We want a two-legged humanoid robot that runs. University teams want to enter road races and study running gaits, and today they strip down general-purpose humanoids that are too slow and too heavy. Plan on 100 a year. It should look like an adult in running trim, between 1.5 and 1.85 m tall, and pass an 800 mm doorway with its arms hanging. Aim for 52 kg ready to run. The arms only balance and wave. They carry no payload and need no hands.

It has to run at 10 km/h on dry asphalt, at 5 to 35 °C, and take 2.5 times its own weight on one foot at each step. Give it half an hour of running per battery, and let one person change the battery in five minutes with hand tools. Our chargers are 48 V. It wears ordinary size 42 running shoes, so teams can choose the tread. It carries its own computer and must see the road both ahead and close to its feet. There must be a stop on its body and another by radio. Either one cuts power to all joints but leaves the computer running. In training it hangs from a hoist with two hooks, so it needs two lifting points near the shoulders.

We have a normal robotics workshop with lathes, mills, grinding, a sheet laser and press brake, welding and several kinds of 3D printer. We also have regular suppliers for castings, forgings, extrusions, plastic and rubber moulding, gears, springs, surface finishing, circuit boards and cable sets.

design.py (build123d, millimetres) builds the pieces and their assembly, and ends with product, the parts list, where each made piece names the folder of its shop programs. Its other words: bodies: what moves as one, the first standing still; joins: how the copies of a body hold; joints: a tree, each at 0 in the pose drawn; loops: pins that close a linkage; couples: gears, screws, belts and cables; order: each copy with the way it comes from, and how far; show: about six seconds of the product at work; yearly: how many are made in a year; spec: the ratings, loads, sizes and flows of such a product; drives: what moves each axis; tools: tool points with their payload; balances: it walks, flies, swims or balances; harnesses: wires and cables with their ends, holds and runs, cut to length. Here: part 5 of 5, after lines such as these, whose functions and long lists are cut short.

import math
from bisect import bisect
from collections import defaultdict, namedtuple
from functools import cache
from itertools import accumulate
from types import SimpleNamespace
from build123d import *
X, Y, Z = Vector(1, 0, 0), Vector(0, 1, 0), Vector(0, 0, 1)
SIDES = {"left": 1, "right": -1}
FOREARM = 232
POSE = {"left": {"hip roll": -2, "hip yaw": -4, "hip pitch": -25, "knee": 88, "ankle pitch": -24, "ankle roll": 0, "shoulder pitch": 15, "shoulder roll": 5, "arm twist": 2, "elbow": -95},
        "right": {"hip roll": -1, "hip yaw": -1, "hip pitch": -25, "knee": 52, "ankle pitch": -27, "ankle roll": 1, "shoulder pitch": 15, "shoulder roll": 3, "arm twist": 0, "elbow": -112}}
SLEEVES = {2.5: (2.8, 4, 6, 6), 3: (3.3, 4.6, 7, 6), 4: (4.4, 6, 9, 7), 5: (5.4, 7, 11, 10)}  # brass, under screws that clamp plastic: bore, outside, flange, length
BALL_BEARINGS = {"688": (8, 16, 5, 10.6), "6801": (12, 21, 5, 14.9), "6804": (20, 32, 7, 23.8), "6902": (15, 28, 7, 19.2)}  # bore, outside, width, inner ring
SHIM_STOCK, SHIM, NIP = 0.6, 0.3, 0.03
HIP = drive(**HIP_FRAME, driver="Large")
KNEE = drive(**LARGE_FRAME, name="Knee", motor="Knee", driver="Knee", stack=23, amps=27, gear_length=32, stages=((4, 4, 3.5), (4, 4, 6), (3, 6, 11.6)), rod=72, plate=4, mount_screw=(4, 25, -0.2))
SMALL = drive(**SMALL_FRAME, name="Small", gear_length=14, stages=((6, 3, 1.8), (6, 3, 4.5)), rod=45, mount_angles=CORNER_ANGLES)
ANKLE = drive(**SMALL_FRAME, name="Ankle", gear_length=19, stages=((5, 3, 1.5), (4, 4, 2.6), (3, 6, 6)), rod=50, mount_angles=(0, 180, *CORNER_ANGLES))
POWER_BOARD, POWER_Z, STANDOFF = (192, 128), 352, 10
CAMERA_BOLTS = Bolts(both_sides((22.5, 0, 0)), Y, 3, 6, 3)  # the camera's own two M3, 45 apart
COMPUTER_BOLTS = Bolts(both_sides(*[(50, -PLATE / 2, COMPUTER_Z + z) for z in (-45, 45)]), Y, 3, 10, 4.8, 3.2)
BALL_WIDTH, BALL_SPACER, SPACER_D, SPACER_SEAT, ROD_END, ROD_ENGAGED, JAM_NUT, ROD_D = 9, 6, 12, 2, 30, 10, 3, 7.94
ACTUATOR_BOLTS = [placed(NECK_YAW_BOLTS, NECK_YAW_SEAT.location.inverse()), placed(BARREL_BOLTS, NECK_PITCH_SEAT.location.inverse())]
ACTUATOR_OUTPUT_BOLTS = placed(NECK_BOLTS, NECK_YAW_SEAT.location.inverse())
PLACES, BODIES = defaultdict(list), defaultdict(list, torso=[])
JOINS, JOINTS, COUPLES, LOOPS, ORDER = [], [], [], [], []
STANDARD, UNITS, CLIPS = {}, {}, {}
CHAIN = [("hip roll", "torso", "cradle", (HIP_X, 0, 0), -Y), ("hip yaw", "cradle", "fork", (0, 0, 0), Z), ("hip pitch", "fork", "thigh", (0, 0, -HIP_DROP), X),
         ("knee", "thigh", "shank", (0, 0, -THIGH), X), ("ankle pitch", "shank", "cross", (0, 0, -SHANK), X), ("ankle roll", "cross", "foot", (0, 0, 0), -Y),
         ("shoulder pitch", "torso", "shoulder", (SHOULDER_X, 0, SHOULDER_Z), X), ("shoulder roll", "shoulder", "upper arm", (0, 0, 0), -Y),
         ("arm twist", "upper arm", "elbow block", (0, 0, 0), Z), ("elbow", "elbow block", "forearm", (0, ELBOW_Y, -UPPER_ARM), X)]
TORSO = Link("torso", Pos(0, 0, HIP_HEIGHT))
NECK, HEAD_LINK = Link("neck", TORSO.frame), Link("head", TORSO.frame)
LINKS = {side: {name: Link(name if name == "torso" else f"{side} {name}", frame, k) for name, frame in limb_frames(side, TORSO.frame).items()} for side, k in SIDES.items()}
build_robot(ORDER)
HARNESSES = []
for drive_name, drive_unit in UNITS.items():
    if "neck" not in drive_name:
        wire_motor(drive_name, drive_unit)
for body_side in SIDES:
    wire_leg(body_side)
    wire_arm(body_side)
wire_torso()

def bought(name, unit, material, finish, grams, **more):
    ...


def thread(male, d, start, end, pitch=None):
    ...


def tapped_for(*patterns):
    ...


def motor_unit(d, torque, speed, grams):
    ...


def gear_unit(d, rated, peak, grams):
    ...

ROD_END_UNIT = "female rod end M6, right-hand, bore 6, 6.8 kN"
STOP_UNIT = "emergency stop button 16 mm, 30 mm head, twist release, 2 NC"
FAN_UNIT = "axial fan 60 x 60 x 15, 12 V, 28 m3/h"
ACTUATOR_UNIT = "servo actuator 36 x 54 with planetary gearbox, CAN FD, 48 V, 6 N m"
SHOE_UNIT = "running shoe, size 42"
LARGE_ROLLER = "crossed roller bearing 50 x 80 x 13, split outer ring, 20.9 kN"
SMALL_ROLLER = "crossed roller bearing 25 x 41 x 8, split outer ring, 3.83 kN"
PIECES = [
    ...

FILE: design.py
    *motor_unit(HIP, 1.4, 4000, (235, 100, 120)),
    *motor_unit(KNEE, 2.4, 5200, (420, 100, 190)),
    *motor_unit(SMALL, 0.42, 3800, (98, 30, 41)),
    *gear_unit(HIP, 50, 130, (215, 330, 7)),
    *gear_unit(KNEE, 120, 300, (335, 600, 14)),
    *gear_unit(SMALL, 15, 40, (55, 75, 4)),
    *gear_unit(ANKLE, 25, 65, (75, 125, 4)),
    bought("Large roller bearing outer ring", LARGE_ROLLER, "bearing steel", "ground steel", 157),
    bought("Large roller bearing inner ring", LARGE_ROLLER, "bearing steel", "ground steel", 113),
    bought("Small roller bearing outer ring", SMALL_ROLLER, "bearing steel", "ground steel", 27),
    bought("Small roller bearing inner ring", SMALL_ROLLER, "bearing steel", "ground steel", 23),
    *[{f"Bearing {size} {ring} ring": {"bought": f"BEARING {size}"}} for size in BALL_BEARINGS for ring in ("inner", "outer")],
    {"Large hub seal": {"bought": "ORING 58.5x1.5"}, "Small hub seal": {"bought": "ORING 29.5x1.5"}, "Jam nut M6": {"bought": "ISO4035 M6"}, "Washer M6": {"bought": "ISO7089 M6"},
     "Lock nut M6": {"bought": "ISO7040 M6"}, "Set screw M4x5": {"bought": "ISO4026 M4x5", "finish": "blackened steel"}},
    *[bought(f"Dowel {d}x{length}", f"hardened dowel pin {d} m6 x {length}, steel, ISO 8734", "hardened steel, 60 HRC", "ground steel", grams) for d, length, grams in ((*HIP.dowel, 1.18), (*SMALL.dowel, 0.44))],
    *[bought(f"{d.size} shim ring", f"laminated shim ring {d.shim} x {d.roller_outside} x {SHIM_STOCK}, peeled to fit in steps of 0.025", "stainless steel", "stainless steel", grams) for d, grams in ((HIP, 2.7), (SMALL, 0.7))],
    *[bought(f"Encoder rod {d.rod}", f"ground shaft 3 x {d.rod}, stainless 304", "stainless steel", "ground steel", grams) for d, grams in ((SMALL, 2.5), (HIP, 2.8), (KNEE, 4))],
    bought("Rod bush", "sintered bronze bush 3 x 6 x 4, oil-filled", "sintered bronze", "bronze", 0.6),
    *[bought(f"Sleeve M{d}", f"flanged compression limiter for M{d}, {SLEEVES[d][3]} long, knurled", "brass", "brass", grams) for d, grams in ((2.5, 0.5), (3, 0.6), (4, 1.1), (5, 1.8))],
    bought("Grommet", "slit strain-relief grommet for a 5 cable, in a 16 hole and a 2 panel", "rubber EPDM", "black rubber", 1.8, flexible=True),
    bought("Rotor encoder magnet", "encoder ring magnet 24 x 16 x 1.5, 20 poles on its face, neodymium N42SH, on a steel hub, bore 8", "neodymium magnet", "nickel", 6.5),
    bought("Output encoder magnet", "disc magnet 4 x 2, magnetised across, neodymium N42SH", "neodymium magnet", "nickel", 0.19),
    bought("Gap pad", "thermal gap pad 15 x 36, 5 W/m K, one face adhesive", "silicone rubber", "grey rubber", 4),
    *[bought(f"{name} bush", f"flanged composite bush {size}", "mild steel strip with sintered bronze and PTFE lining", "tin-plated steel", grams)
      for name, size, grams in (("Ankle", "8 x 10 x 7.5, flange 15", 2.3), ("Shin", "12 x 14 x 9, flange 20", 4), ("Link", "16 x 18 x 12, flange 24", 6.5), ("Knee", "20 x 23 x 11.5, flange 30", 12))],
    bought("Shoulder screw", "shoulder screw 8 x 50, M6, ISO 7379, 12.9", "alloy steel 12.9", "blackened steel", 26.8, threads=[thread(True, 6, Z * -2.6, Z * -11)]),
    bought("Rod end body", ROD_END_UNIT, "zinc steel", "zinc steel", 19.6, threads=[thread(False, 6, Z * -ROD_END, Z * (12 - ROD_END))]),
    bought("Rod end ball", ROD_END_UNIT, "bearing steel", "chrome", 5.4),
    bought("Standoff", "hexagon standoff M3 x 10, male and female", "brass", "brass", 2, threads=[thread(True, 3, Z * 0, Z * -6), thread(False, 3, Z * STANDOFF, Z * (STANDOFF - 7))]),
    bought("Lifting eye", "eye bolt M8, 140 kg, stainless A2", "stainless steel", "stainless steel", 50, threads=[thread(True, 8, Z * -13, Z * 0, 1.25)]),
    *[bought(f"Cable clip {d}", f"nylon P-clip {d} mm, 10 wide, M4, black", "pa6", "black plastic", 0.7, flexible=True) for d in (4, 6, 11, 13, 16)],
    bought("Battery", "lithium-ion battery pack 48 V 15 Ah, 45 A, 100 A for 10 s, with protection board, thermistor, power switch, XT90 socket and mounting flange", "cells in a PC-ABS case", "black plastic", 4800),
    bought("Computer", "embedded computer 12 V 28 W with Wi-Fi, finned case", "aluminium", "dark grey paint", 700, threads=tapped_for(COMPUTER_BOLTS)),
    bought("Inertial unit", "inertial measurement unit, serial 2 Mbit/s, 5 V 0.5 W", "aluminium", "dark grey paint", 25),
    bought("Stop receiver", "radio stop receiver 12 V 0.5 W with two relay contacts", "ABS", "black plastic", 30),
    bought("Brake resistor", "aluminium-clad brake resistor 1.5 ohm 100 W, 115 x 40 x 20, with a built-in thermostat that opens at 90 C, and four leads", "aluminium", "aluminium", 170),
    bought("Depth camera", "stereo depth camera 90 x 25 x 25, USB-C, 5 V 2 W", "aluminium", "dark grey paint", 72, threads=tapped_for(CAMERA_BOLTS)),
    bought("Neck actuator case", ACTUATOR_UNIT, "aluminium", "black paint", 150, threads=tapped_for(*ACTUATOR_BOLTS)),
    bought("Neck actuator output", ACTUATOR_UNIT, "steel", "steel", 30, threads=tapped_for(ACTUATOR_OUTPUT_BOLTS)),
    bought("Fan frame", FAN_UNIT, "pbt, glass-filled", "black plastic", 24.4),
    bought("Fan rotor", FAN_UNIT, "pbt, glass-filled, on a steel ring magnet", "dark grey plastic", 16.8),
    bought("Loudspeaker", "small loudspeaker 40 x 6, 8 ohm, 1 W", "zinc steel", "black", 11),
    bought("Stop button body", STOP_UNIT, "pa6", "black plastic", 5, threads=[thread(True, 16, Z * -9.5, Z * -0.5, 1)]),
    bought("Stop button head", STOP_UNIT, "pa6", "red plastic", 6),

    bought("Stop button nut", STOP_UNIT, "pa6", "grey plastic", 1.5, threads=[thread(False, 16, Z * -5.9, Z * -2, 1)]),
    bought("Stop button contacts", STOP_UNIT, "pa6", "grey plastic", 5),
    bought("Shoe sole", SHOE_UNIT, "foam rubber", "#d5e58a rubber", 160),
    bought("Shoe upper", SHOE_UNIT, "fabric", "white fabric", 60),
    STANDARD,
]

# Rated and peak torque in N m and degrees a second at the joint; the drive that gives them; the joint that shares it
RATINGS = {"hip roll": (47, 130, 660), "hip yaw": (47, 130, 660), "hip pitch": (47, 130, 660), "knee": (105, 300, 640, "knee crank"),
           "ankle pitch": (45, 128, 380, "upper ankle crank", "ankle roll"), "ankle roll": (19, 53, 720, "lower ankle crank", "ankle pitch"),
           "shoulder pitch": (14, 40, 630), "shoulder roll": (14, 40, 630), "arm twist": (14, 40, 630), "elbow": (14, 40, 630)}


def driven(side, joint, rated, peak, speed, unit=None, shared=None):
    entry = {"joint": f"{side} {joint}", "by": UNITS[f"{side} {unit or joint}"].motor, "rated": rated, "peak": peak, "speed": speed, "brake": False}
    return entry | ({"with": f"{side} {shared}"} if shared else {})


STRIDE = [(0, 0, -27, 52, -25, 0, 12, 6, 0, -100), (2, -3, 12, 40, 12, -3, -45, 12, -20, -105), (4, 3, -48, 112, -10, 4, 10, 9, 0, -85), (2, 5, -42, 30, 2, -2, 48, 16, 12, -70)]


def running(phase, seconds, **head):
    move = {f"{side} {name}": STRIDE[(phase + 1 + k) % 4][i] - POSE[side][name] for side, k in SIDES.items() for i, (name, *_) in enumerate(CHAIN)}
    return {"move": move | {f"neck {axis}": angle for axis, angle in head.items()}, "seconds": seconds}


SHOW = [*[running(phase, 0.35, yaw=(0, 20, 35, 20, 0, -20, -35, -20)[phase % 8], pitch=6) for phase in range(1, 13)],
        {"move": {"right shoulder roll": 85, "right shoulder pitch": -25, "right arm twist": 80, "right elbow": 10, "neck yaw": -35, "neck pitch": -15}, "seconds": 0.8},
        {"move": {"right elbow": 65}, "seconds": 0.35}, {"move": {"right elbow": 5}, "seconds": 0.35},
        {"move": {joint["name"]: 0 for joint in JOINTS if "range" in joint and joint["type"] == "hinge"}, "seconds": 0.8}]

product = {
    "name": "Kuavo running humanoid",
    "yearly": 100,
    "pieces": {name: entry for entries in PIECES for name, entry in entries.items()},
    "bodies": BODIES,
    "joins": JOINS,
    "joints": JOINTS,
    "loops": LOOPS,
    "couples": COUPLES,
    "drives": [*[driven(side, joint, *rating) for side in SIDES for joint, rating in RATINGS.items()], *[driven("neck", axis, 2.5, 6, 300) for axis in ("yaw", "pitch")]],
    "tools": [{"on": f"Hand ball-{i}", "at": LINKS[side]["forearm"].point(0, 0, -FOREARM), "payload_kg": 0} for i, side in enumerate(SIDES, 1)],
    "harnesses": HARNESSES,
    "balances": True,
    "order": ORDER,
    "show": SHOW,
    "spec": {"grams": 52000, "volts": 48},
}
